The national uniform and linen agency equips public sewing workshops, where cut fabric is still lifted ply by ply by hand.
It invites tenders for a six-axis pick and place arm on its own floor stand, with a gripper for single plies. The control cabinet comes under another contract.

1. Supply 400 a year. The price aim is 12,000 euros each, without the cabinet; the lowest compliant bid wins.
2. Reach is 1,850 mm from the first axis to the wrist centre, stated to the nearest 10 mm. Payload is 30 kg, tool included, so that other tools can follow.
3. Plies are porous, woven or knitted, 250 to 500 mm wide and up to 0.5 kg. They are taken one at a time from tables 850 mm high, as far as 1,600 mm from the first axis.
4. The arm turns through at least 300 degrees, at 120 degrees a second or more, and returns to a taught place within 0.1 mm.
5. If power fails, it holds its load. If control is lost at full turning speed, the turn is stopped by more than software, and the damage can be mended on site.
6. The motors add up to 6.9 kW at 220 V, three-phase. The cabinet also gives 24 V and air at 6 bar. Its cables end in heavy-duty rectangular hoods: size 24 B for power, size 16 B for signals.
7. The tool face follows ISO 9409-1-63-4-M6.
8. Feet and anchors stay within a 1,000 mm square, on concrete up to 10 mm out of level. The complete mass is below 450 kg, for the workshops' goods lifts.
9. It works two shifts a day at 5 to 40 °C in air full of lint. No moving part of the drives lies open to it.
10. After a weekend without power it works on without re-teaching. Wear parts and screws are of standard sizes, since spares are tendered separately.
11. The maker can call on foundries, forges, machining, sheet metal, welding, moulding, extrusion, heat treatment, coating and electronics suppliers.

**Design reasoning**

### What 30 kg asks at full stretch

I place the load's centre 120 mm beyond the tool face. With the arm level and straight, that is 1.87 m from the shoulder axis (J2), so the load alone asks 30 × 9.81 × 1.87 = 550 N m. The arm's own weight adds about 700 N m, which makes 1,250 N m. An emergency stop at J2 tips the base with an estimated 4,900 N m.

For a table at 850 mm, the wrist centre stands 1,098 mm above the floor. A stand 205 mm high puts J2 at 830 mm. A ply 1,600 mm out then needs at most 1,391 mm from J2 to the wrist, of 1,613 mm available.

### A one-sided arm without a balancer

The upper arm can be a fork round the elbow or a single beam beside it. A fork needs a second bearing at each end and must be machined in line. One hollow beam hangs on the reducers' own bearings and carries the harness inside. The elbow brings the forearm back to the middle plane.

A spring balancer would allow a smaller J2 motor. Without one, 1.5 kW is too little: 7.16 N m × 156 = 1,117 N m, even before losses. A 2.5 kW motor gives 11.9 × 156 = 1,856 N m before losses, and I rate the axis at 1,500. The price aim favours the larger motor over a balancer with its pivots and upkeep.

### Six drives within 6.9 kW

Planetary gears with 3 arc minutes of play would let the load move 1.6 mm at 1.87 m. J1 to J4 therefore have cycloidal reducers, and J5 and J6 have strain wave units. Their output bearings also carry the links.

- **J1** has no weight to lift. Its 2,200 N m peak brings about 250 kg m² to 135 degrees a second in some 0.3 s.
- **J2** needs 1,250 N m and is rated at 1,500.
- **J3** needs about 500 N m and is rated at 690.
- **J4** needs 79 N m with the wrist bent square, and is rated at 130.
- **J5** needs 30 × 9.81 × 0.258 = 76 N m, and about 3 for the wrist itself. It is rated at 85.
- **J6** needs about 21 N m with the gripper and a ply, and is rated at 44.

The motors are 1.5, 2.5, 1.5, 0.6, 0.4 and 0.4 kW. Two sizes are used twice, which helps price and spares.

### Keeping J1 and J4 hollow

Ten motor leads must pass J1. A motor on the J1 axis would block them, so it stands 108 mm to the side and drives a hollow reducer through a 22-tooth pinion and an 86-tooth gear. The leads pass a 52 mm sleeve. J4 is hollow too, and its motor drives it by a belt.

### A wrist between two cheeks

A J5 motor in line with its reducer would reach 202 mm from the wrist's middle. Laid in the fork behind the joint, with a 20:20 belt, the drive and its covers stay within 118 mm. The belt is 15 mm wide, since 12 mm is no stock width. Cap heads on its pulleys would touch the side cover, so the end screws have button heads, which clear it by about 2 mm. The reducer locates the wrist on one side. On the other, a ball bearing floats in its seat, so the two do not fight each other.

### Stopping a runaway turn

A rigid stop would pass the whole blow into the iron. Instead, a lug on the turret meets a tough steel pin whose 24 mm neck stands free in a well. The neck yields at 24³/6 × 850 MPa = 1,960 N m, so an estimated 800 J bends it by about 23 degrees. A new pin drops in from above. Every motor also has a spring-applied brake.

### Taking one porous ply

Suction leaks through knitted cloth. Four bought heads instead drive crossed needles into the ply, about 3 mm below the head at full stroke, and a screw shortens the stroke for thin cloth. The heads slide in slotted rails, from 150 to 450 mm between centres, to suit the ply widths.

### Castings at 400 a year

Die-casting tools for an arm nearly a metre long would not pay at this volume, and machining from solid wastes most of the metal. The links are sand castings with 1.2 degrees of draft and 3 mm of stock on machined faces. The base is grey iron. The turret is ductile iron, since its lug takes the stop's blow. Every casting beyond J2 is A356: in iron, the 18 kg upper arm would weigh about 48 kg.

Flat covers and plates are laser-cut, and round pieces are turned. The stand is welded from plate and square tube, and its seat is milled after welding.

### Leads, conduits and air

The leads make a free loop in the turret's neck for J1. Those of J3 to J6 leave in a 54 mm conduit, run through the upper arm and enter the elbow by a second one. A socket block there lets the forearm come off with its own leads. Two 6 mm air tubes run outside, with spiral turns as reserve for the elbow and wrist.

### Building and servicing

The J1 drive goes into the base on a bench, and the base onto the stand. Turret, J2 drive, upper arm, elbow and forearm follow in that order. Two M14 guide studs in the J2 reducer hold the shim in line until the arm is on, and then give way to screws. The harness is pulled in before the covers from the turret up are closed. The J2 and J3 shaft seals go in from the motor's side, so the reducers stay in place when they are renewed. Two lithium cells keep the encoders' turn counts. They come out on their own lid, still connected, and are changed one at a time.

### Check against the tender

1. **Price:** not costed. Sand castings, repeated motor sizes and the missing balancer serve it. **400 a year:** not shown; suppliers' capacity and quotes are to be asked for.
2. **Reach:** met, 1,848.5 mm. **Payload:** met at rest, and only with its centre on the J6 axis and within 120 mm of the tool face, where the J6 bearing carries 44 of 45 N m. At 250 mm it falls to 16 kg. One newton metre is left for motion, a miss: J6 needs a stronger output bearing, which adds weight on J5, where only 85 − 79 = 6 N m are free: to be worked out. Full acceleration with 30 kg is then to be tested.
3. **Plies:** width, mass and table reach are met: heads 150 to 450 mm apart, about 7 of 30 kg with the gripper, and 1,391 of 1,613 mm. Taking one ply at a time is to be tested.
4. **Turn:** met, 340 degrees at 135 degrees a second. **Repeatability:** to be tested.
5. **Power failure:** missed for a ply, since the grip depends on the cabinet's air valve. The arm needs its own, which stays put without current: its place, lead and air supply are to be worked out. For the arm itself, to be tested: J2's brake must hold 1,250 / 156 = 8 N m. **Runaway stop:** to be tested.
6. **Supply:** met, 6.9 kW, with both sockets at the rear of the base.
7. **Tool face:** met, with four M6 on a 63 mm circle, a 40 mm recess and a 6 mm pin hole.
8. **Footprint:** met, 650 × 855 mm over plate and feet, though spare air tube lies on the floor outside the square; a holder on the stand must carry it clear of people's feet and pay it out as the arm moves. Levelling bolts take up the floor's 10 mm, since they can reach 48 mm below their plates. An emergency stop pulls two anchors with about 4,900 / (2 × 0.486) = 5,000 N each; their depth in the concrete is to be worked out. **Mass:** met. The pieces add up to about 373 kg, 77 under the limit; the first arm is to be weighed.
9. **Lint:** belts, gears and brakes are enclosed. The covers have no gaskets and the base is open below, so fine lint is to be tested. **Two shifts at 40 °C:** to be tested, since the motors run in castings with little air; each has a thermal protector.
10. **Restart:** met by the cells: six resting encoders draw under 1 mA, at which one of 2.4 Ah lasts 2,400 hours, and a weekend has about 64. **Spares:** met for the belts, ball bearings, shaft seals and screws, which keep to stocked lengths and avoid 14, 18 and 22 mm; missed for the reducers, whose outputs and J5 input shaft are made to order, and for the J2 shim, which is cut to match. These need links drilled for catalogue outputs, whose grip without a shim is to be worked out, and a J5 drive built round a catalogue input.

These weak spots are my trade-offs:

- On bare, degreased faces the J2 screws would hold 6 × 76 kN × 0.15 × 59 mm = 4,035 N m against a 4,000 N m peak. That margin is too thin to hold up an arm, so a diamond-coated shim, 0.1 mm thick, lies between reducer and arm. I count on a friction of 0.3, which gives 8,071 N m. On cast aluminium that is to be tested, and the faces must still be degreased.
- J3's full peak would overload the J4 bearings, so it is kept for emergency stops. Even then a broken bearing drops the forearm: J3's drive and brake must be limited to suit, and the longer stop worked out.
- The conduits bend on about 100 mm at worst, where 189 mm would be usual. They are wear parts, but the miss stays open: wider loops must be laid out.
- With the air forks fitted, J5 is kept between −60 and 90 degrees and J6 within ±110.
- The J1 motor is 243 mm long with its pinion, and the stand leaves 186 mm between its top plate and the floor. Tipping it out is to be tried.

Open points, not yet in the model that follows:

- **Before release:** J3 limit, tube holder, conduit loops, anchor depth.
- **Before the bid:** J6 bearing, air valve, reducer outputs, J5 input, quotes.

design.py (build123d, millimetres) builds the pieces and their assembly, and ends with product, the parts list, where each made piece names the folder of its shop programs. Its other words: bodies: what moves as one, the first standing still; joins: how the copies of a body hold; joints: a tree, each at 0 in the pose drawn; stops: copies that meet at the end of a range; couples: gears, screws, belts and cables; cables: drawn only; order: each copy with the way it comes from, and how far; show: about six seconds of the product at work; stands: false if it is held, hung or bolted down; mounted: what a wall, door or bench holds; yearly: how many are made in a year; spec: the ratings, loads, sizes and flows of such a product; drives: what moves each axis; tools: tool points with their payload. Part 1 of 5:

FILE: design.py
"""Six-axis pick and place arm, 1,850 mm reach and 30 kg, on its riser, with a four-head needle gripper for fabric plies."""

import math
from functools import cache
from typing import NamedTuple

from build123d import *


# ---------------------------------------------------------------- axes and pose
RISER_H = 205
SEAM_Z = 312  # J1 seam above the base's underside
J2_X, J2_Z = 235, 313  # from the J1 axis and the seam
ARM_L = 750
J4_Z = 200
FOREARM_L = 840
FLANGE_Z = -138
J1, J2, J3, J5, J6 = -18, -53.5, 57.5, 86, 19.5  # from zero: upper arm upright, forearm level, wrist straight

STOCK = 3  # machining stock on castings
DRAFT = 1.2
LEAD = 0.8  # lead-in chamfer of pilots and seats
FIT = 0.02  # a pilot is this much under its H7 bore, which is bored, or over 100 milled and gauged
MARK_W, MARK_L, MARK_DEPTH = 3, 5, 2  # zero marks: a notch to each side of a seam, which one 3 mm key enters when the axis stands on its mark

# ---------------------------------------------------------------- features that the pieces share with their machining
PITCH = {3: 0.5, 4: 0.7, 5: 0.8, 6: 1, 8: 1.25, 10: 1.5, 12: 1.75, 14: 2, 16: 2, 20: 2.5}
CLEARANCE = {3: 3.4, 4: 4.5, 5: 5.5, 6: 6.6, 8: 9, 10: 11, 12: 13.5, 14: 15.5, 16: 17.5}
TAP_DRILL = {3: 2.5, 4: 3.3, 5: 4.2, 6: 5, 8: 6.8, 10: 8.5, 12: 10.2, 14: 12, 16: 14, 20: 17.5}
CAP_HEAD = {3: (5.5, 2.5), 4: (7, 3), 5: (8.5, 4), 6: (10, 5), 8: (13, 6), 10: (16, 8), 12: (18, 10), 14: (21, 12), 16: (24, 14)}  # ISO 4762: head, key
COUNTERBORE = {3: 6.5, 4: 8, 5: 9.5, 6: 11, 8: 15, 10: 18}
ACROSS = {"+X": (0, 1, 0), "-X": (0, -1, 0), "+Y": (1, 0, 0), "-Y": (1, 0, 0), "+Z": (1, 0, 0), "-Z": (1, 0, 0)}


class Flat(NamedTuple):
    """A machined face: round (outer and inner diameter), or a rectangle if it has a height."""
    at: Plane
    width: float
    inner: float = 0
    height: float = 0


class Bore(NamedTuple):
    """A round seat; rough is the hole that is there before it is cut, and start the depth at which it begins."""
    at: Plane
    d: float
    depth: float
    rough: float = 0
    start: float = 0
    lead: float = 0


class Pocket(NamedTuple):
    at: Plane
    points: list
    width: float
    height: float
    radius: float
    depth: float
    radial: bool = False


class Groove(NamedTuple):
    """An O-ring's groove in a face, by its middle diameter."""
    at: Plane
    d: float
    width: float = 4
    depth: float = 2.3
    cord: float = 3


class Holes(NamedTuple):
    """kind: drill, ream, tap (blind) or tap through; sink: a counterbore's diameter and depth."""
    at: Plane
    points: list
    d: float
    depth: float
    kind: str = "drill"
    sink: tuple = ()
    blind: bool = False
    fine: float = 0  # the pitch of a fine thread


def facing(way, x=0, y=0, z=0):
    """The plane through a point that looks along one of the six axis directions."""
    normal = [(1 if way[0] == "+" else -1) * (way[1] == axis) for axis in "XYZ"]
    return Plane((x, y, z), x_dir=ACROSS[way], z_dir=normal)


def polar(radius, angle):
    return radius * math.cos(math.radians(angle)), radius * math.sin(math.radians(angle))


def bolt_circle(d, count, first=0):
    return [polar(d / 2, first + 360 * k / count) for k in range(count)]


def corners(x, y):
    return [(x, y), (-x, y), (-x, -y), (x, -y)]


def seen_from_behind(points):
    return [(x, -y) for x, y in points]


def outline(points):
    """A polygon; a corner's third number is its radius."""
    with BuildSketch() as sketch:
        with BuildLine():
            Polyline([p[:2] for p in points], close=True)
        make_face()
        for u, v, *radius in points:
            if radius:
                fillet(sketch.vertices().sort_by_distance((u, v, 0))[0], radius[0])
    return sketch.sketch.face()


def oblong(x0, x1, y0, y1, radius=0):
    return outline([(x, y, radius) if radius else (x, y) for x, y in ((x0, y0), (x1, y0), (x1, y1), (x0, y1))])


def ridged(half_x, half_y):
    """A rectangle whose two sides across y have draft from a parting at x = 0."""
    low = half_y - half_x * math.tan(math.radians(DRAFT))
    return outline([(-half_x, -low), (0, -half_y), (half_x, -low), (half_x, low), (0, half_y), (-half_x, low)])


def disc(d, x=0, y=0):
    return Pos(x, y) * Face(Wire.make_circle(d / 2))


def prism(shape, at, start, end, mode=Mode.ADD, taper=0):
    """Extrudes a flat shape from one height over a plane to another."""
    way = at.z_dir * math.copysign(1, end - start)
    face = at.offset(start) * shape
    face = face if face.normal_at().dot(way) > 0 else -face
    extrude(face, abs(end - start), dir=way, taper=taper, mode=mode)


def drafted(shape, at, below, above, mode=Mode.ADD, taper=DRAFT):
    """Extrudes a flat shape to both sides of the parting plane, with draft."""
    prism(shape, at, 0, above, mode, taper)
    prism(shape, at, 0, below, mode, taper)


def spin(profile, at=Plane.XY, mode=Mode.ADD):
    """Revolves (radius, height) corners about a plane's normal."""
    revolve(at.location * (Plane.XZ * outline(profile)), Axis(at.origin, at.z_dir), mode=mode)


def tube(bore, d, start, end):
    return [(bore / 2, start), (d / 2, start), (d / 2, end), (bore / 2, end)]


def blend(builder, body, radius, where=lambda point: True):
    """Adds a body to the part that is being built, with a fillet where the two meet."""
    before = builder.part
    add(body)
    fillet([edge for edge in new_edges(before, body, combined=builder.part) if where(edge @ 0.5)], radius)


def skim(flat):
    shape = oblong(-flat.width / 2, flat.width / 2, -flat.height / 2, flat.height / 2) if flat.height else disc(flat.width)
    prism(shape, flat.at, 0, 2 * STOCK, Mode.SUBTRACT)


def bore(seat):
    r, top = seat.d / 2, -seat.start
    mouth = [(r, top - seat.lead), (r + seat.lead, top)] if seat.lead else [(r, top)]
    spin([(0, -seat.depth), (r, -seat.depth), *mouth, (0, top)], seat.at, Mode.SUBTRACT)


def pocket_places(cut):
    return [Location((x, y), math.degrees(math.atan2(y, x)) if cut.radial else 0) for x, y in cut.points]


def pocket(cut):
    with BuildSketch() as sketch:
        with Locations(*pocket_places(cut)):
            if 2 * cut.radius < cut.height:
                RectangleRounded(cut.width, cut.height, cut.radius)
            else:
                SlotOverall(cut.width, cut.height)
    extrude(cut.at * sketch.sketch, cut.depth, dir=-cut.at.z_dir, mode=Mode.SUBTRACT)


def groove(cut):
    spin(tube(cut.d - cut.width, cut.d + cut.width, -cut.depth, 0), cut.at, Mode.SUBTRACT)


def drilled_depth(holes):
    return holes.depth + (3 * PITCH[holes.d] if holes.kind == "tap" else holes.kind == "ream" and holes.blind)


def drill_size(holes):
    if holes.kind.startswith("tap"):
        return holes.d - holes.fine if holes.fine else TAP_DRILL[holes.d]
    return holes.d - (0.2 if holes.d <= 13 else 0.5) * (holes.kind == "ream")


def drill(*patterns):
    for holes in patterns:
        r, pilot, deep = holes.d / 2, drill_size(holes) / 2, drilled_depth(holes)
        mouth = [(holes.sink[0] / 2, 0), (holes.sink[0] / 2, -holes.sink[1]), (r, -holes.sink[1])] if holes.sink else [(r, 0)]
        end = [(pilot, -holes.depth), (pilot, -deep)] if deep > holes.depth else []
        with BuildPart() as hole:
            spin([(0, 0), *mouth, (r, -holes.depth), *end, (0, -deep)])
        with Locations(holes.at), Locations(*holes.points):
            add(hole.part, mode=Mode.SUBTRACT)


def clearance(at, points, size, depth, sunk=0):
    return Holes(at, points, CLEARANCE[size], depth, sink=(COUNTERBORE[size], sunk) if sunk else ())


def tapped(at, points, size, depth, through=False):
    return Holes(at, points, size, depth, "tap through" if through else "tap")


def grease_port(at, point, depth):
    return Holes(at, [point], 10, depth, "tap through", fine=1)


def dowelled(at, points, d, depth, blind=True):
    return Holes(at, points, d, depth, "ream", blind=blind)


def zero_mark(at, radius, angle, length=MARK_L, depth=MARK_DEPTH):
    """A notch in the rim of a round face; it runs out 7 beyond the rim."""
    return Pocket(at, [polar(radius + (7 - depth) / 2, angle)], 7 + depth, MARK_W, MARK_W / 2, length, radial=True)


ALONG_X, ALONG_Y = facing("+X"), facing("+Y")
SIDE = facing("-Y")  # sketches on it are in x and z, and heights count toward -y


# ---------------------------------------------------------------- base: origin in the middle of its underside
FOOT_W, FOOT_T, FOOT_R = 520, 22, 70
BASE_R, SKIRT_R, BASE_WALL = 224, 218, 6
DECK_Z, DECK_T = SEAM_Z - 2, 13
RIB_COUNT, RIB_T, RIB_Z = 8, 8, 242  # under the deck, from the gear chamber to the wall
BOSS_R, BOSS_Z = 150, 279  # round the reducer's pilot
BOX_X, BOX_Y, BOX_Z0, BOX_Z1 = -330, 142, 60, 295
BOX_MID = (BOX_Z0 + BOX_Z1) / 2
WINDOW_W, WINDOW_H = 210, 170
STOP_X, STOP_D, STOP_SEAT_L, STOP_WELL_L, STOP_WELL_DEPTH = -234, 30, 66, 104, 60
STOP_FLOOR_Z, STOP_SCREW_H = DECK_Z - STOP_WELL_DEPTH - STOP_SEAT_L, 20  # a set screw holds the pin; it is reached through the battery lid's window
STOP_BOSS_L, STOP_BOSS_W, STOP_SOCKET_W, STOP_BOSS_Z = STOP_WELL_L + 16, 54, 64, STOP_FLOOR_Z - 8
STOP_WEB_T, STOP_WEB_Z = 10, 250  # a web leads the blow from the socket to both sides of the box
CHAMBER_X, CHAMBER_D, CHAMBER_RIM, CHAMBER_Z0, CHAMBER_Z1 = 24, 234, 276, 236, 278  # J1 gear chamber
ANCHOR_FAR, ANCHOR_NEAR = 217, 166
J1_PILOT_D, J1_CASE_HOLES = 234, bolt_circle(268, 16, 11.25)  # RV-155C
J1_PLATE_HOLES, J1_PLATE_DOWEL = bolt_circle(258, 6, 30), [(-129, 0)]
J1_INLET_ANGLE, J1_INLET_Z, J1_INLET_L = 45, 258, 89  # grease goes in under the reducer, along a rib, and comes out on top of it
J1_MARK_ANGLE = -30
PANEL_HOLES = [*corners(118, 96), (0, 96), (0, -96)]

BASE_SOLE = Flat(facing("-Z"), FOOT_W + 10, height=FOOT_W + 10)
BASE_DECK = Flat(facing("+Z", z=DECK_Z), 530, J1_PILOT_D - 10)
BASE_PILOT = Bore(BASE_DECK.at, J1_PILOT_D, DECK_Z - CHAMBER_Z1 + 1, J1_PILOT_D - 2 * STOCK, lead=LEAD)
BASE_CHAMBER_FACE = Flat(facing("-Z", x=CHAMBER_X, z=CHAMBER_Z0), CHAMBER_RIM + 6, CHAMBER_D - 10)
BASE_CHAMBER_PILOT = Bore(BASE_CHAMBER_FACE.at, CHAMBER_D + 6, 9, CHAMBER_D - 1, lead=LEAD)
BASE_REAR = Flat(facing("-X", x=BOX_X, z=BOX_MID), 2 * BOX_Y + 10, height=BOX_Z1 - BOX_Z0 + 10)
BASE_BOLT_HOLES = Holes(facing("+Z", z=FOOT_T), corners(ANCHOR_FAR, ANCHOR_NEAR), CLEARANCE[16], FOOT_T, sink=(31, 1.5))
BASE_LIFT_TAPS = Holes(BASE_BOLT_HOLES.at, corners(ANCHOR_NEAR, ANCHOR_FAR), 20, FOOT_T, "tap through", (40, 1.5))  # the foot's four open holes take hoist rings for the base, or shipping brackets
BASE_VENT_HOLES = Holes(BASE_DECK.at, bolt_circle(370, 4, 22.5), 8, DECK_T)
BASE_DOWEL_HOLES = dowelled(BASE_SOLE.at, corners(ANCHOR_FAR, ANCHOR_FAR), 8, FOOT_T, blind=False)
BASE_CASE_TAPS = tapped(BASE_DECK.at, J1_CASE_HOLES, 12, 20)
BASE_STOP_WELL = Pocket(Plane((STOP_X, 0, DECK_Z), x_dir=(0, 1, 0), z_dir=(0, 0, 1)), [(0, 0)], STOP_WELL_L, STOP_D + 2, STOP_D / 2, STOP_WELL_DEPTH)
BASE_STOP_HOLE = Holes(facing("+Z", z=DECK_Z - STOP_WELL_DEPTH), [(STOP_X, 0)], STOP_D, STOP_SEAT_L, blind=True)
BASE_STOP_KNOCK_OUT = Holes(facing("+Z", z=STOP_FLOOR_Z), BASE_STOP_HOLE.points, 16, STOP_FLOOR_Z - STOP_BOSS_Z)
BASE_STOP_TAP = tapped(facing("-X", STOP_X - STOP_SOCKET_W / 2, 0, STOP_FLOOR_Z + STOP_SCREW_H), [(0, 0)], 8, (STOP_SOCKET_W - STOP_D) / 2 + 1, through=True)
J1_INLET_FACE = Plane(Rot(Z=J1_INLET_ANGLE) * facing("+X", x=SKIRT_R + 1.5, z=J1_INLET_Z).location)
BASE_GREASE_PORT = grease_port(J1_INLET_FACE, (0, 0), 12)
BASE_GREASE_WAY = Holes(J1_INLET_FACE, [(0, 0)], drill_size(BASE_GREASE_PORT), J1_INLET_L)
BASE_PLATE_TAPS = tapped(BASE_CHAMBER_FACE.at, J1_PLATE_HOLES, 8, 17)
BASE_PLATE_DOWEL_HOLE = dowelled(BASE_CHAMBER_FACE.at, J1_PLATE_DOWEL, 6, 9)
BASE_PANEL_TAPS = tapped(BASE_REAR.at, PANEL_HOLES, 5, 12, through=True)
BASE_MARK = zero_mark(BASE_DECK.at, SKIRT_R, J1_MARK_ANGLE)


@cache
def base_outside():
    with BuildPart() as base:
        prism(oblong(-FOOT_W / 2, FOOT_W / 2, -FOOT_W / 2, FOOT_W / 2, FOOT_R), Plane.XY, -STOCK, FOOT_T, taper=DRAFT)
        fillet(base.edges().group_by(Axis.Z)[-1], 4)
        spin([(0, 0), (BASE_R + 20, 0), (BASE_R + 20, FOOT_T), (BASE_R, FOOT_T, 14), (SKIRT_R, DECK_Z + STOCK), (0, DECK_Z + STOCK)])
        with BuildPart(mode=Mode.PRIVATE) as box:
            prism(oblong(-BOX_Y, BOX_Y, BOX_Z0, BOX_Z1, 12), ALONG_X, BOX_X - STOCK, -100)
        blend(base, box.part, 8)
        prism(oblong(STOP_X - STOP_BOSS_W / 2, -180, -STOP_BOSS_L / 2, STOP_BOSS_L / 2, 17), Plane.XY, BOX_Z1 - 5, DECK_Z + STOCK, taper=DRAFT)
    return base.part


@cache
def base_core():
    """The hollow of the base, with its ribs, gear chamber and connector box."""
    under, wall, well = DECK_Z - DECK_T, SKIRT_R - BASE_WALL, DECK_Z - STOP_WELL_DEPTH
    with BuildPart() as core:
        spin([(0, -STOCK), (BASE_R - BASE_WALL, -STOCK), (wall, under, 12), (0, under)])
        with BuildPart() as box:
            prism(oblong(-BOX_Y + BASE_WALL, BOX_Y - BASE_WALL, BOX_Z0 + BASE_WALL, BOX_Z1 - BASE_WALL), ALONG_X, BOX_X + 12, -140)
            fillet(box.edges(), 6)
        prism(oblong(-WINDOW_W / 2, WINDOW_W / 2, -WINDOW_H / 2, WINDOW_H / 2, 15), BASE_REAR.at, -20, STOCK)
        spin([(0, BOSS_Z - 13), (BOSS_R - 38, BOSS_Z - 13), (BOSS_R, BOSS_Z, 5), (BOSS_R, under, 10), (BOSS_R + 15, under), (BOSS_R + 15, DECK_Z), (0, DECK_Z)], mode=Mode.SUBTRACT)
        for k in range(RIB_COUNT):
            prism(Rot(Z=360 * k / RIB_COUNT) * oblong(100, wall + 4, -RIB_T / 2, RIB_T / 2), Plane.XY, RIB_Z, DECK_Z, Mode.SUBTRACT)
        prism(disc(22), J1_INLET_FACE, -J1_INLET_L, 0, Mode.SUBTRACT)
        with BuildPart(mode=Mode.SUBTRACT):  # the stop's boss
            upper, lower = (STOP_BOSS_W, STOP_BOSS_L, 20), (STOP_SOCKET_W, STOP_SOCKET_W, 27)
            for z, section in ((DECK_Z, upper), (well - 4, upper), (well - 30, lower), (STOP_BOSS_Z, lower)):
                with BuildSketch(facing("+Z", x=STOP_X, z=z)):
                    RectangleRounded(*section)
            loft(ruled=True)
        web = [(BOX_Y, BOX_Z1), (BOX_Y, STOP_WEB_Z), (STOP_D / 2, STOP_BOSS_Z + 2)]
        prism(outline(web + [(-y, z) for y, z in web[::-1]]), ALONG_X, STOP_X - STOP_WEB_T / 2, STOP_X + STOP_WEB_T / 2, Mode.SUBTRACT)
        chamber = facing("+Z", x=CHAMBER_X)
        spin(tube(0, CHAMBER_RIM, CHAMBER_Z0 - STOCK, DECK_Z), chamber, Mode.SUBTRACT)
        spin([(0, 200), (CHAMBER_D / 2, 200), (CHAMBER_D / 2, CHAMBER_Z1, 5), (0, CHAMBER_Z1)], chamber)
        spin(tube(0, BASE_PILOT.rough, CHAMBER_Z1 - STOCK, DECK_Z + STOCK))
    return core.part


def make_base():
    with BuildPart() as base:
        add(base_outside())
        add(base_core(), mode=Mode.SUBTRACT)
        for flat in (BASE_SOLE, BASE_DECK, BASE_CHAMBER_FACE, BASE_REAR):
            skim(flat)
        bore(BASE_PILOT)
        bore(BASE_CHAMBER_PILOT)
        pocket(BASE_STOP_WELL)
        pocket(BASE_MARK)
        drill(BASE_BOLT_HOLES, BASE_LIFT_TAPS, BASE_VENT_HOLES, BASE_DOWEL_HOLES, BASE_CASE_TAPS, BASE_PLATE_TAPS, BASE_PLATE_DOWEL_HOLE, BASE_PANEL_TAPS, BASE_GREASE_WAY, BASE_GREASE_PORT)
        drill(BASE_STOP_HOLE, BASE_STOP_KNOCK_OUT, BASE_STOP_TAP)
    return base.part


# ---------------------------------------------------------------- turret: origin on the J1 axis, at the seam
TURRET_WALL = 7
SKIRT_H, NECK_R, NECK_Y, NECK_REAR, NECK_TOP = 56, 194, 122, -120, 262
LUG_R, LUG_W, LUG_H = 240, 56, 32
SHOULDER_R, SHOULDER_Y0, SHOULDER_Y1 = 125, -132, 128
SHOULDER = facing("+Y", x=J2_X, z=J2_Z)
J1_OUTPUT_Z, TURRET_FLOOR_T = 54, 18
FEED_PAD_Z = 34  # a pad inside the skirt feeds the floor as it freezes
J1_OUTPUT_HOLES = [polar(71, group + step) for group in (60, 180, 300) for step in (-22, 0, 22)]
J1_OUTPUT_DOWEL = [polar(71, 120), polar(71, 240)]
J1_OUTLET_AT = (58, 0)  # the grease outlet on top of the reducer, under the hatch
HATCH_X, HATCH_Z, HATCH_L, HATCH_W = -10, NECK_TOP + 5, 186, 204
HATCH_HOLES = corners(83, 92)
OUTLET_X, OUTLET_Y, OUTLET_Z = 18, -182, 112
GLAND_D, GLAND_WALL = 63, 9  # conduit fitting M63 x 1.5
J2_PILOT_D, J2_CASE_HOLES = 202, bolt_circle(222, 24, 7.5)  # RV-160N
J2_SEAT_Y, J2_PLATE_D, J2_PLATE_HOLES, J2_PLATE_PIN = -80, 200, bolt_circle(172, 4), [polar(86, 10)]
SEAT_WALL, DRAIN_FROM_SEAT = 14, 28.5  # of J2 and J3; the drain opens between motor plate and reducer
PLATE_SEAT_L = 23  # a motor plate's seat is narrower than the reducer's, so that its O-ring passes the drain untouched
J2_MARK_ANGLE, J3_MARK_ANGLE = 30, 0
MOTOR_WINDOW = 137  # clears a 130 motor's flange
SHOULDER_CAP_HOLES = bolt_circle(228, 3)
# four M12 in the neck's sides take swivel hoist rings for the turret, or for the whole arm with J2 at -45 and J3 at -30
LIFT_X, LIFT_Y, LIFT_Z, LIFT_PAD_D, LIFT_BOSS_D, LIFT_BOSS_L = 70, NECK_Y + 2, 226, 34, 28, 28

TURRET_RIM = Flat(facing("-Z"), 2 * LUG_R + 20, 2 * (SKIRT_R - TURRET_WALL) - 10)
TURRET_SEAT = Bore(facing("-Z", z=J1_OUTPUT_Z - 6), 204, 6, 80, lead=LEAD)
TURRET_SEAT_FACE = Flat(TURRET_SEAT.at, TURRET_SEAT.d + 36, 80)
TURRET_HATCH_FACE = Flat(facing("+Z", x=HATCH_X, z=HATCH_Z), HATCH_L + 6, height=HATCH_W + 6)
TURRET_J2_FACE = Flat(facing("-Y", J2_X, SHOULDER_Y0, J2_Z), 2 * SHOULDER_R + 4, J2_PILOT_D - 10)
TURRET_J2_PILOT = Bore(TURRET_J2_FACE.at, J2_PILOT_D, J2_SEAT_Y - SHOULDER_Y0 - PLATE_SEAT_L, J2_PLATE_D - 2 * STOCK, lead=LEAD)
TURRET_PLATE_SEAT = Bore(TURRET_J2_FACE.at, J2_PLATE_D, J2_SEAT_Y - SHOULDER_Y0, MOTOR_WINDOW - 2, TURRET_J2_PILOT.depth, LEAD)
TURRET_CAP_FACE = Flat(facing("+Y", J2_X, SHOULDER_Y1, J2_Z), 2 * SHOULDER_R + 4, 200)
TURRET_OUTLET_FACE = Flat(facing("-Y", OUTLET_X, OUTLET_Y, OUTLET_Z), 88, 50)
TURRET_OUTLET = Bore(TURRET_OUTLET_FACE.at, GLAND_D + 0.5, GLAND_WALL, 56, lead=LEAD)
TURRET_OUTPUT_HOLES = Holes(facing("+Z", z=J1_OUTPUT_Z + TURRET_FLOOR_T + 2), J1_OUTPUT_HOLES, CLEARANCE[12], TURRET_FLOOR_T + 2, sink=(20, 2))
TURRET_DOWEL_HOLE = dowelled(facing("-Z", z=J1_OUTPUT_Z), J1_OUTPUT_DOWEL, 8, TURRET_FLOOR_T + 2, blind=False)
TURRET_GREASE_WAY = Holes(TURRET_OUTPUT_HOLES.at, [J1_OUTLET_AT], CLEARANCE[12], TURRET_OUTPUT_HOLES.depth)
TURRET_HATCH_TAPS = tapped(TURRET_HATCH_FACE.at, HATCH_HOLES, 5, HATCH_Z - NECK_TOP + TURRET_WALL + 3, through=True)
TURRET_CASE_TAPS = tapped(TURRET_J2_FACE.at, J2_CASE_HOLES, 10, 19)
TURRET_PLATE_HOLES = clearance(facing("+Y", J2_X, J2_SEAT_Y + SEAT_WALL, J2_Z), J2_PLATE_HOLES, 6, SEAT_WALL, 2)
TURRET_PIN_HOLE = clearance(TURRET_PLATE_HOLES.at, seen_from_behind(J2_PLATE_PIN), 4, SEAT_WALL)
TURRET_DRAIN = grease_port(facing("-Z", J2_X, J2_SEAT_Y - DRAIN_FROM_SEAT, J2_Z - SHOULDER_R - 1), (0, 0), 26)
TURRET_CAP_TAPS = tapped(TURRET_CAP_FACE.at, SHOULDER_CAP_HOLES, 6, 13)
TURRET_LIFT_FACES = {way: [Flat(facing(way, x, y, LIFT_Z), LIFT_PAD_D + 6) for x in (-LIFT_X, LIFT_X)] for way, y in (("-Y", -LIFT_Y), ("+Y", LIFT_Y))}
TURRET_LIFT_TAPS = {way: tapped(facing(way, y=y, z=LIFT_Z), [(-LIFT_X, 0), (LIFT_X, 0)], 12, 18) for way, y in (("-Y", -LIFT_Y), ("+Y", LIFT_Y))}
TURRET_LIFT_PADS = [flat for side in TURRET_LIFT_FACES.values() for flat in side]
TURRET_J1_MARK, TURRET_J2_MARK = zero_mark(TURRET_RIM.at, SKIRT_R, -J1_MARK_ANGLE), zero_mark(TURRET_J2_FACE.at, SHOULDER_R, J2_MARK_ANGLE)


def neck_plan(inset=0):
    """The neck's front is round about the J1 axis; its back is bowed."""
    with BuildSketch() as plan:
        Circle(NECK_R - inset)
        with Locations((NECK_REAR + 400, 0)):
            Circle(400 - inset, mode=Mode.INTERSECT)
        Rectangle(600, 2 * (NECK_Y - inset), mode=Mode.INTERSECT)
        fillet(plan.vertices(), 18 - inset)
    return plan.sketch.face()


@cache
def turret_outside():
    crown = SHOULDER_R + SHOULDER_Y1 * math.tan(math.radians(DRAFT))
    with BuildPart() as throat:  # the neck flares into the drum
        spin([(0, 100), (NECK_R - 2, 100), (NECK_R - 1, 160, 45), (NECK_R + 42, 204), (NECK_R + 42, 240), (0, 240)])
        prism(oblong(60, 260, -NECK_Y + 2, NECK_Y - 2), Plane.XY, 0, 300, Mode.INTERSECT)
    with BuildPart() as haunch:  # its roof blends into the drum's back
        for y, inset in ((-NECK_Y + 1, 2.6), (0, 0), (NECK_Y - 1, 2.6)):
            with BuildSketch(SIDE.offset(y)):
                add(Pos(inset, -inset) * outline([(80, NECK_TOP - 3), (135, NECK_TOP - 3), (135, J2_Z - 4), (J2_X - SHOULDER_R + 1, J2_Z - 4), (J2_X - SHOULDER_R - 6, NECK_TOP + 5, 20), (80, NECK_TOP - 1)]))
        loft(ruled=True)
    with BuildPart() as outlet:
        prism(outline([(-48, -100), (-36, OUTLET_Y + 1, 12), (88, OUTLET_Y + 1, 16), (134, -100)]), Plane.XY, SKIRT_H - 10, 200)
        prism(outline([(-100, 0), (-100, 194), (OUTLET_Y, 188, 14), (OUTLET_Y, 0)]), ALONG_X, -60, 150, Mode.INTERSECT)
    with BuildPart() as neck:
        prism(neck_plan(), Plane.XY, SKIRT_H - 10, NECK_TOP + 10)
        prism(outline([(-200, 0), (200, 0), (200, NECK_TOP - 5), (0, NECK_TOP), (-200, NECK_TOP - 5)]), ALONG_X, -200, 250, Mode.INTERSECT)
        blend(neck, outlet.part, 12, lambda point: point.Z > SKIRT_H)
    with BuildPart() as turret:
        spin(tube(0, 2 * SKIRT_R, -STOCK, SKIRT_H + 10))
        prism(ridged(SKIRT_R + 10, SKIRT_H + 5), ALONG_X, -250, 250, Mode.INTERSECT)
        fillet(turret.edges().filter_by(GeomType.ELLIPSE), 5)
        blend(turret, neck.part, 6)
        add([throat.part, haunch.part])
        spin([(0, SHOULDER_Y0 - STOCK), (SHOULDER_R, SHOULDER_Y0 - STOCK), (crown, 0), (SHOULDER_R, SHOULDER_Y1 + STOCK), (0, SHOULDER_Y1 + STOCK)], SHOULDER)
        prism(disc(84), TURRET_OUTLET_FACE.at, -3, STOCK, taper=5)
        for pad in TURRET_LIFT_PADS:
            prism(disc(LIFT_PAD_D), pad.at, -4, STOCK, taper=5)
        prism(oblong(-HATCH_L / 2, HATCH_L / 2, -HATCH_W / 2, HATCH_W / 2, 10), TURRET_HATCH_FACE.at, -12, STOCK)
        with BuildPart():  # the stop lug, with draft to both sides
            for y, inset in ((-LUG_W / 2, 0.6), (0, 0), (LUG_W / 2, 0.6)):
                with BuildSketch(SIDE.offset(y)):
                    add(oblong(SKIRT_R - 6, LUG_R - inset, inset - STOCK, LUG_H - inset, 3))
            loft(ruled=True)
    return turret.part


def hatch_opening():
    return oblong(-HATCH_L / 2 + 14, HATCH_L / 2 - 14, -HATCH_W / 2 + 16, HATCH_W / 2 - 16, 30)


@cache
def turret_core():
    """The skirt's hollow and, above the floor, the neck, drum and cable outlet."""
    inner, floor, room = SKIRT_R - TURRET_WALL, TURRET_OUTPUT_HOLES.at.origin.Z, SHOULDER_R - TURRET_WALL + 1
    seat, lip = TURRET_SEAT.at.origin.Z - STOCK, SHOULDER_Y1 - 22
    with BuildPart() as core:
        prism(neck_plan(TURRET_WALL), Plane.XY, SKIRT_H, NECK_TOP - TURRET_WALL - 3)
        spin([(0, floor), (84, floor), (NECK_R, SKIRT_H + 7), (NECK_R, SKIRT_H), (0, SKIRT_H)], mode=Mode.SUBTRACT)  # the floor is a cone from the boss to the walls
        fillet([edge for edge in core.edges() if abs(edge.tangent_at().Z) < 0.5 and math.hypot((edge @ 0.5).X, (edge @ 0.5).Y) > 100], 8)
        with BuildPart() as outlet:
            prism(outline([(-38, -100), (-28, OUTLET_Y + GLAND_WALL), (83, OUTLET_Y + GLAND_WALL), (122, -100)]), Plane.XY, floor - 1, 180)
            fillet([edge for edge in outlet.edges() if abs(edge.tangent_at().Y) > 0.5], 16)
        spin(tube(0, 2 * SHOULDER_R, SHOULDER_Y0, J2_SEAT_Y + SEAT_WALL), SHOULDER, Mode.SUBTRACT)
        spin(tube(0, 2 * SHOULDER_R, lip, SHOULDER_Y1), SHOULDER, Mode.SUBTRACT)
        spin([(0, J2_SEAT_Y + SEAT_WALL), (room, J2_SEAT_Y + SEAT_WALL, 8), (room, lip - 1, 6), (105, lip - 1), (105, SHOULDER_Y1 + STOCK), (0, SHOULDER_Y1 + STOCK)], SHOULDER)
        spin(tube(0, TURRET_J2_PILOT.rough, SHOULDER_Y0 - STOCK, J2_SEAT_Y - STOCK), SHOULDER)
        prism(motor_face(MOTOR_WINDOW, 172), SHOULDER, J2_SEAT_Y - 5, J2_SEAT_Y + 20)
        spin([(0, -STOCK), (inner, -STOCK), (inner, SKIRT_H - TURRET_WALL, 6), (TURRET_SEAT.d / 2 + 18, SKIRT_H - 5, 4), (TURRET_SEAT.d / 2 + 11, seat), (43, seat), (43, floor + 10), (0, floor + 10)])
        prism(outline([(-30, SKIRT_H), (-26, FEED_PAD_Z, 6), (26, FEED_PAD_Z, 6), (30, SKIRT_H)]), SIDE, 152, SKIRT_R, Mode.SUBTRACT)
        prism(hatch_opening(), TURRET_HATCH_FACE.at, -25, STOCK)
        prism(disc(TURRET_OUTLET.rough), TURRET_OUTLET_FACE.at, -20, STOCK)
        for pad in TURRET_LIFT_PADS:
            spin([(0, -LIFT_BOSS_L), (LIFT_BOSS_D / 2 - 2, -LIFT_BOSS_L, 4), (LIFT_BOSS_D / 2 + 1, 0), (0, 0)], pad.at, Mode.SUBTRACT)
    return core.part


def motor_face(across, over_corners):
    """A servo motor's square, with its corners turned off."""
    with BuildSketch() as face:
        Rectangle(across, across)
        Circle(over_corners / 2, mode=Mode.INTERSECT)
    return face.sketch.face()


def make_turret():
    with BuildPart() as turret:
        add(turret_outside())
        add(turret_core(), mode=Mode.SUBTRACT)
        for flat in (TURRET_RIM, TURRET_SEAT_FACE, TURRET_HATCH_FACE, TURRET_J2_FACE, TURRET_CAP_FACE, TURRET_OUTLET_FACE, *TURRET_LIFT_PADS):
            skim(flat)
        for seat in (TURRET_SEAT, TURRET_J2_PILOT, TURRET_PLATE_SEAT, TURRET_OUTLET):
            bore(seat)
        pocket(TURRET_J1_MARK)
        pocket(TURRET_J2_MARK)
        drill(TURRET_OUTPUT_HOLES, TURRET_DOWEL_HOLE, TURRET_GREASE_WAY, TURRET_HATCH_TAPS, TURRET_CASE_TAPS, TURRET_PLATE_HOLES, TURRET_PIN_HOLE, TURRET_CAP_TAPS, TURRET_DRAIN)
        drill(*TURRET_LIFT_TAPS.values())
    return turret.part


# ---------------------------------------------------------------- motor caps: origin in the middle of the joint face, dome toward +z
CAP_WALL, CAP_FLANGE = 5, 8


class Cap(NamedTuple):
    radius: float
    length: float
    dome: float
    holes: list
    screw: int

    @property
    def sole(self):
        return Flat(facing("-Z"), 2 * self.radius + 4, 2 * self.radius - 60)

    @property
    def notches(self):
        reach = math.hypot(*self.holes[0]) + 10
        return Pocket(facing("+Z", z=self.length + self.dome), bolt_circle(2 * reach, 3), 36, 24, 8.5, self.length + self.dome - CAP_FLANGE, radial=True)

    @property
    def screw_holes(self):
        return clearance(facing("+Z", z=CAP_FLANGE), self.holes, self.screw, CAP_FLANGE)


def cap_outside(cap):
    r, crown = cap.radius, cap.length + cap.dome
    with BuildPart() as dome:
        spin([(0, -STOCK), (r, -STOCK), (r - 1.3, cap.length, 9), (r / 2, crown, 150), (0, crown)])
    return dome.part


def cap_core(cap):
    """The cap's hollow, which leaves a boss behind each screw notch."""
    inner, notch, crown = cap.radius - CAP_WALL - 1, math.hypot(*cap.holes[0]) - 8, cap.length + cap.dome
    with BuildPart() as core:
        spin([(0, -STOCK), (inner, -STOCK), (inner - 1.6, cap.length - 4, 6), (cap.radius / 2, crown - CAP_WALL, 120), (0, crown - CAP_WALL)])
        for angle in (0, 120, 240):
            prism(Rot(Z=angle) * oblong(notch - CAP_WALL, cap.radius + 20, -17, 17, 12), Plane.XY, -STOCK, crown, Mode.SUBTRACT)
    return core.part


def make_cap(cap):
    with BuildPart() as part:
        add(cap_outside(cap))
        add(cap_core(cap), mode=Mode.SUBTRACT)
        skim(cap.sole)
        pocket(cap.notches)
        drill(cap.screw_holes)
    return part.part


SHOULDER_CAP = Cap(SHOULDER_R, 66, 13, SHOULDER_CAP_HOLES, 6)


def make_shoulder_cap():
    return make_cap(SHOULDER_CAP)


# ---------------------------------------------------------------- upper arm: origin on the J2 axis in the turret's middle plane, z toward the elbow
ARM_WALL = 10
ELBOW_R, ELBOW_Y0, ELBOW_Y1 = 106, -148, 108
ARM_ROWS = [  # along the arm, half width, inner face, widest line, outer face, fullness
    (0, 127, -160, -212, -258, 8), (42, 125, -164, -216, -267, 7), (87, 118, -176, -226, -303, 4.6), (135, 108, -188, -240, -331, 3.4), (185, 101, -194, -246, -338, 3.1),
    (245, 98, -197, -248, -339, 3), (310, 96, -198, -250, -339, 3), (375, 95, -198, -250, -339, 3), (440, 96, -198, -250, -339, 3), (505, 97, -197, -248, -338, 3),
    (565, 99, -195, -245, -336, 3.1), (615, 102, -191, -240, -327, 3.4), (663, 105, -184, -228, -298, 4.6), (708, 107, -178, -218, -263, 7), (ARM_L, 108, -174, -215, -254, 8)]
ARM_PAD = Flat(facing("-Y", y=-334, z=310), 150, height=270)  # the flat for the maker's name
ARM_BOSS_W, ARM_BOSS_Y, ARM_BOSS_Z0, ARM_BOSS_Z1 = 100, -342, 448, 585  # the raised pad above it, with one tapped hole
J2_OUTPUT_Y, J2_FLOOR_T, J3_OUTPUT_Y, J3_FLOOR_T = -210, 24, -200, 20
J2_OUTPUT_HOLES = [polar(59, group + step) for group in (20, 200) for step in (-37, 0, 37)]
J3_OUTPUT_HOLES = [polar(47, group + step) for group in (20, 200) for step in (-37, 0, 37)]
J2_OUTPUT_DOWEL = [polar(59, -70)]
J2_SHIM = (176, 98, 0.1)  # diamond-coated, it raises the friction between reducer and arm, outside the O-ring: outside, bore, thickness
J3_OUTPUT_DOWEL = [polar(44, 110)]
HOLDER_Z, HOLDER_Y, HOLDER_PITCH = (185, ARM_L - 175), -213, 44  # conduit holders


class Hub(NamedTuple):
    """One end of the upper arm: it hides the reducer's flange and is screwed to its output."""
    z: float
    radius: float
    mouth: float
    steps: list  # diameter and floor of the recess, from the mouth in
    floor_t: float
    opening: float
    apex: float
    holes: list
    screw: int
    dowel: list
    ring: float  # the O-ring's middle diameter: it lies inside the screws
    mark_angle: float

    @property
    def face(self):
        return Flat(facing("+Y", y=self.mouth, z=self.z), 2 * self.radius + 4, self.steps[0][0] - 10)

    @property
    def bores(self):
        starts = [self.mouth, *(y for _, y in self.steps)]
        roughs = [*(d - 10 for d, _ in self.steps[1:]), 0]
        return [Bore(self.face.at, d, self.mouth - y, rough, self.mouth - start, LEAD) for (d, y), start, rough in zip(self.steps, starts, roughs)]

    @property
    def seal_groove(self):
        return Groove(facing("+Y", y=self.steps[-1][1], z=self.z), self.ring)

    @property
    def floor(self):
        return Flat(facing("-Y", y=self.steps[-1][1] - self.floor_t, z=self.z), 2 * self.opening - 24)

    @property
    def screw_holes(self):
        return clearance(self.floor.at, self.holes, self.screw, self.floor_t)

    @property
    def grease_way(self):
        """Leads from the port to the reducer's open middle."""
        return Bore(self.seal_groove.at, self.ring - 10, 2)

    @property
    def grease_inlet(self):
        return grease_port(self.floor.at, polar(self.grease_way.d / 2 - 6, -65), self.floor_t)

    @property
    def dowel_hole(self):
        return dowelled(self.seal_groove.at, seen_from_behind(self.dowel), 10, 11)

    @property
    def knock_out_hole(self):
        """Vents the dowel's hole, and takes a punch."""
        return Holes(self.floor.at, self.dowel, 6, self.floor_t)

    @property
    def mark(self):
        return zero_mark(self.face.at, self.radius, -self.mark_angle)


SHOULDER_HUB = Hub(0, SHOULDER_R + 0.5, SHOULDER_Y0 - 2, [(241, -175), (206, -200), (179, J2_OUTPUT_Y - J2_SHIM[2])], J2_FLOOR_T, 116, 137, J2_OUTPUT_HOLES, 14, J2_OUTPUT_DOWEL, 92, J2_MARK_ANGLE)
ELBOW_HUB = Hub(ARM_L, ELBOW_R, ELBOW_Y0 - 2, [(193, -179), (164, -192), (137, J3_OUTPUT_Y)], J3_FLOOR_T, 97, -122, J3_OUTPUT_HOLES, 12, J3_OUTPUT_DOWEL, 70, J3_MARK_ANGLE)
ARM_HOLDER_SEATS = Holes(facing("+Y", y=-186), [(x, -z) for z in HOLDER_Z for x in (-HOLDER_PITCH / 2, HOLDER_PITCH / 2)], CLEARANCE[6], -186 - HOLDER_Y, sink=(COUNTERBORE[6], 17))
ARM_BOSS_TAP = tapped(facing("-Y", y=ARM_BOSS_Y, z=505), [(0, 0)], 8, 18, through=True)
ARM_EARTH_TAP = tapped(ELBOW_HUB.floor.at, [polar(70, -125)], 6, 12)  # for the bonding lead, on metal that is masked from the paint
ARM_CLIP_TAP = Holes(facing("+Y", y=-197, z=420), [(0, 0)], 5, 12, "tap through", (14, 2))  # for the air tubes' clip


def arm_half(row, wall=0):
    """Half of a section, from the inner face round the front to the outer face, whose wall is the thickest."""
    z, half, inner, widest, outer, fullness = row
    fine, lean = [], math.tan(math.radians(DRAFT))
    for c, s in (polar(1, angle / 2) for angle in range(180, -181, -1)):
        x, depth = (half - wall) * round(c, 9) ** (2 / fullness), inner - widest - wall if s > 0 else widest - outer - 1.3 * wall
        fine.append((x, widest + math.copysign((depth - lean * x) * abs(s) ** (2 / fullness), s), z))
    rim = Wire.make_polygon(fine, close=False)
    step = rim.length / 20
    return Edge.make_spline([rim @ (k / 20) for k in range(21)], [(step, -lean * step, 0), (-step, -lean * step, 0)], parameters=list(range(21)), scale=False)


def arm_section(row, wall=0):
    half = arm_half(row, wall)
    return Face(Wire([half, half.mirror(Plane.YZ)]))


@cache
def arm_outside():
    with BuildPart() as arm:
        loft([arm_section(row) for row in ARM_ROWS])
        for row, turn in ((ARM_ROWS[0], 1), (ARM_ROWS[-1], -1)):
            half = arm_half(row)
            revolve(Face(Wire([half, Edge.make_line(half @ 1, half @ 0)])), Axis((0, 0, row[0]), (0, turn, 0)), 180)
        for hub in (SHOULDER_HUB, ELBOW_HUB):
            spin(tube(0, 2 * hub.radius, -212, hub.mouth + STOCK), facing("+Y", z=hub.z))
        with BuildPart():  # the raised pad, with draft to both sides
            for x, inset in ((-ARM_BOSS_W / 2, 1.2), (0, 0), (ARM_BOSS_W / 2, 1.2)):
                with BuildSketch(ALONG_X.offset(x)):
                    add(oblong(ARM_BOSS_Y + inset, ARM_BOSS_Y + 30, ARM_BOSS_Z0 + inset, ARM_BOSS_Z1 - inset, 2))
            loft(ruled=True)
    return arm.part


def opening_plan(hub):
    with BuildSketch() as plan:
        Circle(hub.opening)
        nose = 0.6 * hub.opening
        with Locations((0, hub.apex - math.copysign(nose, hub.apex))):
            Circle(nose)
        flank = math.degrees(math.asin((hub.opening - nose) / (abs(hub.apex) - nose)))
        (x0, z0), (x1, z1), way = polar(hub.opening, flank), polar(nose, flank), math.copysign(1, hub.apex)
        z1 += abs(hub.apex) - nose
        add(outline([(x0, way * z0), (x1, way * z1), (-x1, way * z1), (-x0, way * z0)][::int(way)]))
    return plan.sketch.face()


@cache
def arm_core():
    """The hollow that carries the harness from one opening to the other."""
    with BuildPart() as core:
        loft([arm_section(row, ARM_WALL) for row in ARM_ROWS[1:-1]])
        for hub in (SHOULDER_HUB, ELBOW_HUB):
            axis, floor = facing("+Y", z=hub.z), hub.floor.at.origin.Y
            prism(opening_plan(hub), facing("-Y", z=hub.z), -floor - 8, 350)
            spin([(0, floor - STOCK), (hub.opening - 15, floor - STOCK), (hub.opening - 10, floor + 10), (hub.radius + 2, floor + 30), (hub.radius + 2, hub.mouth), (0, hub.mouth)], axis, Mode.SUBTRACT)
        for z in HOLDER_Z:
            prism(oblong(-36, 36, z - 16, z + 16, 8), SIDE, 186, -HOLDER_Y, Mode.SUBTRACT)
    return core.part


def hub_core(hub):
    with BuildPart() as core:
        for d, y in hub.steps:
            spin(tube(0, d - 2 * STOCK, y + STOCK, hub.mouth + STOCK), facing("+Y", z=hub.z))
    return core.part


def make_upper_arm():
    with BuildPart() as arm:
        add(arm_outside())
        add(arm_core(), mode=Mode.SUBTRACT)
        skim(ARM_PAD)
        for hub in (SHOULDER_HUB, ELBOW_HUB):
            skim(hub.face)
            skim(hub.floor)
            for seat in (*hub.bores, hub.grease_way):
                bore(seat)
            groove(hub.seal_groove)
            pocket(hub.mark)
            drill(hub.screw_holes, hub.dowel_hole, hub.knock_out_hole, hub.grease_inlet)
        drill(ARM_HOLDER_SEATS, ARM_BOSS_TAP, ARM_EARTH_TAP, ARM_CLIP_TAP)
    return arm.part

# ---------------------------------------------------------------- elbow housing: origin on the J3 axis in the arm's middle plane, x along the forearm
ELBOW_WALL = 8
HEAD_X0, HEAD_X1, HEAD_Y, HEAD_LOW, HEAD_HIGH = -102, 178, 91, J4_Z - 84, J4_Z + 81
ROOF_PAD_X0, ROOF_PAD_X1, ROOF_PAD_Y, ROOF_PAD_Z = -88, 4, 42, HEAD_HIGH + 16
NOSE_R = 83
J4_AXIS = facing("+X", z=J4_Z)
INLET_X, INLET_Y, INLET_Z, INLET_D = 0, -112, J4_Z - 6, 108
J3_PILOT_D, J3_CASE_HOLES = 160, bolt_circle(174, 16, 11.25)  # RV-80N
J3_SEAT_Y, J3_PLATE_D, J3_PLATE_HOLES, J3_PLATE_PIN = -100, 158, bolt_circle(148, 4), [polar(74.5, 10)]
J4_SEAT_X, J4_PILOT_D, J4_FLANGE_D, J4_CASE_HOLES = 146, 115, 140, bolt_circle(128, 12, 15)  # size 140 cycloidal unit
J4_MARK_ANGLE = 180
J4_JACK_X, J4_JACK_Z = 83, HEAD_HIGH + 11  # a set screw pushes the J4 motor's plate down to tension the belt
BELT_COVER_X, BELT_COVER_Y, BELT_COVER_Z, BELT_COVER_L, BELT_COVER_H = 68, HEAD_Y + 1, J4_Z - 20, 128, 96  # over a window to the J4 belt
BELT_COVER_HOLES = corners(BELT_COVER_L / 2 - 8, BELT_COVER_H / 2 - 8)
ELBOW_CAP_HOLES = bolt_circle(192, 3)
REAR_HOLES = [(y, z) for y in (-75, 75) for z in (-58, -4, 50)]

ELBOW_J3_FACE = Flat(facing("-Y", y=ELBOW_Y0), 2 * ELBOW_R + 4, J3_PILOT_D - 10)
ELBOW_J3_PILOT = Bore(ELBOW_J3_FACE.at, J3_PILOT_D, J3_SEAT_Y - ELBOW_Y0 - PLATE_SEAT_L, J3_PLATE_D - 2 * STOCK, lead=LEAD)
ELBOW_PLATE_SEAT = Bore(ELBOW_J3_FACE.at, J3_PLATE_D, J3_SEAT_Y - ELBOW_Y0, MOTOR_WINDOW - 2, ELBOW_J3_PILOT.depth, LEAD)
ELBOW_CAP_FACE = Flat(facing("+Y", y=ELBOW_Y1), 2 * ELBOW_R + 4, 172)
ELBOW_NOSE_FACE = Flat(facing("+X", x=HEAD_X1, z=J4_Z), 2 * NOSE_R + 4, J4_FLANGE_D - 10)
ELBOW_J4_ROOM = Bore(ELBOW_NOSE_FACE.at, J4_FLANGE_D + 2, HEAD_X1 - J4_SEAT_X, J4_PILOT_D - 10, lead=LEAD)
ELBOW_J4_PILOT = Bore(ELBOW_NOSE_FACE.at, J4_PILOT_D, ELBOW_J4_ROOM.depth + 16, J4_PILOT_D - 2 * STOCK, ELBOW_J4_ROOM.depth, LEAD)
ELBOW_REAR = Flat(facing("-X", x=HEAD_X0, z=J4_Z + 6), 2 * HEAD_Y + 6, height=190)
ELBOW_INLET_FACE = Flat(facing("-Y", INLET_X, INLET_Y, INLET_Z), INLET_D + 4, 50)
ELBOW_INLET = Bore(ELBOW_INLET_FACE.at, GLAND_D + 0.5, GLAND_WALL, 56, lead=LEAD)
ELBOW_BELT_FACE = Flat(facing("+Y", BELT_COVER_X, BELT_COVER_Y, BELT_COVER_Z), BELT_COVER_L + 24, height=BELT_COVER_H + 8)
ELBOW_BELT_WINDOW = Pocket(ELBOW_BELT_FACE.at, [(0, 0)], BELT_COVER_L - 28, BELT_COVER_H - 28, 14, ELBOW_WALL + 4)
ELBOW_CASE_TAPS = tapped(ELBOW_J3_FACE.at, J3_CASE_HOLES, 8, 18)
ELBOW_PLATE_HOLES = clearance(facing("+Y", y=J3_SEAT_Y + SEAT_WALL), J3_PLATE_HOLES, 5, SEAT_WALL, 2)
ELBOW_PIN_HOLE = clearance(ELBOW_PLATE_HOLES.at, seen_from_behind(J3_PLATE_PIN), 4, SEAT_WALL)
ELBOW_DRAIN = grease_port(facing("-X", -ELBOW_R, J3_SEAT_Y - DRAIN_FROM_SEAT), (0, 0), 27)
ELBOW_CAP_TAPS = tapped(ELBOW_CAP_FACE.at, ELBOW_CAP_HOLES, 5, 12)
ELBOW_J4_TAPS = tapped(facing("+X", x=J4_SEAT_X, z=J4_Z), J4_CASE_HOLES, 6, 16, through=True)
ELBOW_REAR_TAPS = tapped(facing("-X", x=HEAD_X0, z=J4_Z), REAR_HOLES, 5, 12, through=True)
ELBOW_BELT_TAPS = tapped(ELBOW_BELT_FACE.at, BELT_COVER_HOLES, 5, ELBOW_BELT_WINDOW.depth, through=True)
ELBOW_JACK_TAP = tapped(facing("+Z", x=J4_JACK_X, z=J4_JACK_Z), [(0, 0)], 8, 22, through=True)
ELBOW_LIFT_TAP = tapped(facing("+Z", 35, -32, J4_JACK_Z), [(0, 0)], 8, 14)  # for an eyebolt over the centre of mass of the elbow with its drives
ELBOW_J3_MARK, ELBOW_J4_MARK = zero_mark(ELBOW_J3_FACE.at, ELBOW_R, J3_MARK_ANGLE), zero_mark(ELBOW_NOSE_FACE.at, NOSE_R, J4_MARK_ANGLE)
ELBOW_CAP = Cap(ELBOW_R, 44, 9, ELBOW_CAP_HOLES, 5)


def make_elbow_cap():
    return make_cap(ELBOW_CAP)


def head_section(inset=0):
    y, low, high = HEAD_Y - inset, HEAD_LOW + inset, HEAD_HIGH - inset
    return outline([(-y, low, 16 - inset), (y, low, 16 - inset), (y, high, 26 - inset), (-y, high, 26 - inset)])


@cache
def elbow_outside():
    rear = HEAD_X0 - STOCK
    with BuildPart() as head:
        drafted(head_section(), ALONG_X, rear, 165)
        drafted(oblong(HEAD_Y - 12, BELT_COVER_Y + STOCK + 2, BELT_COVER_Z - BELT_COVER_H / 2 - 3, BELT_COVER_Z + BELT_COVER_H / 2 + 3, 4), ALONG_X, -4, BELT_COVER_X + BELT_COVER_L / 2 + 2)
        spin([(0, rear), (140, rear), (140, 120), (NOSE_R - 6, 162), (0, 162)], J4_AXIS, Mode.INTERSECT)
        spin([(0, 0), (NOSE_R + 3.2, 0), (NOSE_R, HEAD_X1 + STOCK), (0, HEAD_X1 + STOCK)], J4_AXIS)
        drafted(oblong(-48, 48, HEAD_HIGH - 12, HEAD_HIGH + 11, 5), ALONG_X, rear, 94)
        prism(oblong(-ROOF_PAD_Y, ROOF_PAD_Y, HEAD_HIGH, ROOF_PAD_Z, 3), ALONG_X, 0, ROOF_PAD_X0, taper=DRAFT)
        prism(oblong(-ROOF_PAD_Y, ROOF_PAD_Y, HEAD_HIGH, ROOF_PAD_Z, 3), ALONG_X, 0, ROOF_PAD_X1, taper=DRAFT)
        spin([(0, INLET_Y - STOCK), (INLET_D / 2 - 3, INLET_Y - STOCK), (INLET_D / 2, -HEAD_Y, 5), (INLET_D / 2 + 8, -HEAD_Y + 3), (0, -HEAD_Y + 3)], facing("+Y", x=INLET_X, z=INLET_Z))
    with BuildPart() as neck:
        loft([Pos(0, 0, z) * outline([(-96, -68, 10), (0, -71), (front - 26, -68, 8), (front, -43, 8), (front, 43, 8), (front - 26, 68, 8), (0, 71), (-96, 68, 10)])
              for z, front in ((2, ELBOW_R - 1.5), (HEAD_LOW + 10, 136))], ruled=True)
    with BuildPart() as elbow:
        spin(tube(0, 2 * ELBOW_R, ELBOW_Y0 - STOCK, ELBOW_Y1 + STOCK), ALONG_Y)
        blend(elbow, neck.part, 4)
        add(head.part)
    return elbow.part


@cache
def elbow_core():
    """Drum, neck and head are one room."""
    room, lip, back, front = ELBOW_R - ELBOW_WALL, ELBOW_Y1 - 20, HEAD_X0 + 12, J4_SEAT_X - 16
    with BuildPart() as core:
        prism(head_section(ELBOW_WALL + 2), ALONG_X, back, front)
        spin([(0, HEAD_X0), (130, HEAD_X0), (130, 114), (104, front), (0, front)], J4_AXIS, Mode.INTERSECT)
        prism(oblong(-38, 38, HEAD_HIGH - 20, HEAD_HIGH + 3, 6), ALONG_X, back, J4_JACK_X - 8)
        prism(oblong(ELBOW_WALL - ROOF_PAD_Y, ROOF_PAD_Y - ELBOW_WALL, HEAD_HIGH - 20, ROOF_PAD_Z - ELBOW_WALL, 4), ALONG_X, ROOF_PAD_X0 + ELBOW_WALL, ROOF_PAD_X1 - ELBOW_WALL)
        loft([Pos(0, 0, z) * outline([(-87, -60, 6), (x - 22, -60, 6), (x, -39, 6), (x, 39, 6), (x - 22, 60, 6), (-87, 60, 6)]) for z, x in ((20, 94), (HEAD_LOW + 14, 128))], ruled=True)
        spin([(0, J3_SEAT_Y + SEAT_WALL), (room, J3_SEAT_Y + SEAT_WALL, 8), (room, lip, 6), (89.5, lip), (89.5, ELBOW_Y1 + STOCK), (0, ELBOW_Y1 + STOCK)], ALONG_Y)
        spin(tube(0, ELBOW_J3_PILOT.rough, ELBOW_Y0 - STOCK, J3_SEAT_Y - STOCK), ALONG_Y)
        prism(motor_face(MOTOR_WINDOW, 152), ALONG_Y, J3_SEAT_Y - 5, J3_SEAT_Y + 20)
        prism(motor_face(MOTOR_WINDOW, 172), ALONG_Y, J3_SEAT_Y - 2, J3_SEAT_Y + 20)
        spin(tube(0, ELBOW_J4_PILOT.rough, front - 5, HEAD_X1), J4_AXIS)
        spin(tube(0, ELBOW_J4_ROOM.d - 2 * STOCK, J4_SEAT_X + STOCK, HEAD_X1 + STOCK), J4_AXIS)
        prism(oblong(-66, 66, -72, 68, 14), J4_AXIS, HEAD_X0 - STOCK, HEAD_X0 + 20)
        spin([(0, -23), (10, -23, 3), (13, 0), (0, 0)], ELBOW_LIFT_TAP.at, Mode.SUBTRACT)
        spin([(0, INLET_Y - STOCK), (28, INLET_Y - STOCK), (28, INLET_Y + GLAND_WALL), (44, INLET_Y + GLAND_WALL, 3), (46, -70), (0, -70)], facing("+Y", x=INLET_X, z=INLET_Z))
    return core.part


def make_elbow_housing():
    with BuildPart() as elbow:
        add(elbow_outside())
        add(elbow_core(), mode=Mode.SUBTRACT)
        for flat in (ELBOW_J3_FACE, ELBOW_CAP_FACE, ELBOW_NOSE_FACE, ELBOW_REAR, ELBOW_INLET_FACE, ELBOW_BELT_FACE):
            skim(flat)
        for seat in (ELBOW_J3_PILOT, ELBOW_PLATE_SEAT, ELBOW_J4_ROOM, ELBOW_J4_PILOT, ELBOW_INLET):
            bore(seat)
        for cut in (ELBOW_BELT_WINDOW, ELBOW_J3_MARK, ELBOW_J4_MARK):
            pocket(cut)
        drill(ELBOW_CASE_TAPS, ELBOW_PLATE_HOLES, ELBOW_PIN_HOLE, ELBOW_CAP_TAPS, ELBOW_J4_TAPS, ELBOW_REAR_TAPS, ELBOW_BELT_TAPS, ELBOW_JACK_TAP, ELBOW_LIFT_TAP, ELBOW_DRAIN)
    return elbow.part


# ---------------------------------------------------------------- forearm: origin on the J4 axis over J3, x toward the wrist
ROOT_X, ROOT_T, TUBE_R, TUBE_WALL = 198, 16, 60, 7
ROOT_HOLES, ROOT_DOWEL = bolt_circle(146, 12), [polar(72, 105)]
TUBE_END_X = 590  # tube and fork are two castings, so that each can stand on end under the mill's spindle
TUBE_END_T, TUBE_END_BORE, TUBE_SPIGOT_D, TUBE_SPIGOT_L = 12, 68, 76, 4
TUBE_END_HOLES, TUBE_END_DOWEL = bolt_circle(90, 12, 15), [(48, 0)]  # the screws are driven through the tube
TUBE_CLIP_X = 517

FOREARM_ROOT = Flat(facing("-X", x=ROOT_X), 2 * NOSE_R + 4, 96)
FOREARM_PILOT = Bore(FOREARM_ROOT.at, 114, 5, 2 * (TUBE_R - TUBE_WALL), lead=LEAD)
FOREARM_SCREW_FACE_D, FOREARM_END_FACE_D = 131, 104  # the root flange's front is faced down to the first diameter, the end flange's back out to the second
FOREARM_END = Flat(facing("+X", x=TUBE_END_X), 2 * TUBE_R + 4, TUBE_SPIGOT_D - FIT)
FOREARM_SPIGOT_FACE = Flat(FOREARM_END.at.offset(TUBE_SPIGOT_L), FOREARM_END.width, TUBE_END_BORE - 4)
FOREARM_ROOT_HOLES = clearance(FOREARM_ROOT.at, ROOT_HOLES, 8, ROOT_T)
FOREARM_DOWEL_HOLE = dowelled(FOREARM_ROOT.at, [(-y, z) for y, z in ROOT_DOWEL], 6, 8)
FOREARM_END_HOLES = clearance(FOREARM_END.at, TUBE_END_HOLES, 6, TUBE_END_T)
FOREARM_END_DOWEL_HOLE = dowelled(FOREARM_END.at, TUBE_END_DOWEL, 6, 8)
FOREARM_CLIP_TAP = tapped(facing("-Y", TUBE_CLIP_X, -TUBE_R), [(0, 0)], 5, TUBE_WALL + 1, through=True)


@cache
def forearm_outside():
    flange, end = ROOT_X + ROOT_T + 2, TUBE_END_X + TUBE_SPIGOT_L + STOCK
    with BuildPart() as forearm:
        spin([(0, ROOT_X - STOCK), (NOSE_R, ROOT_X - STOCK), (NOSE_R, flange), (TUBE_R, flange + 1, 4), (TUBE_R, end), (0, end)], ALONG_X)
    return forearm.part


@cache
def forearm_core():
    """The tube's bore, which narrows at its end flange."""
    inner, flange, end = TUBE_R - TUBE_WALL, TUBE_END_X - TUBE_END_T - 2, TUBE_END_X + TUBE_SPIGOT_L + STOCK
    with BuildPart() as core:
        spin([(0, ROOT_X - STOCK), (inner, ROOT_X - STOCK), (inner, flange), (TUBE_END_BORE / 2, flange), (TUBE_END_BORE / 2, end), (0, end)], ALONG_X)
    return core.part
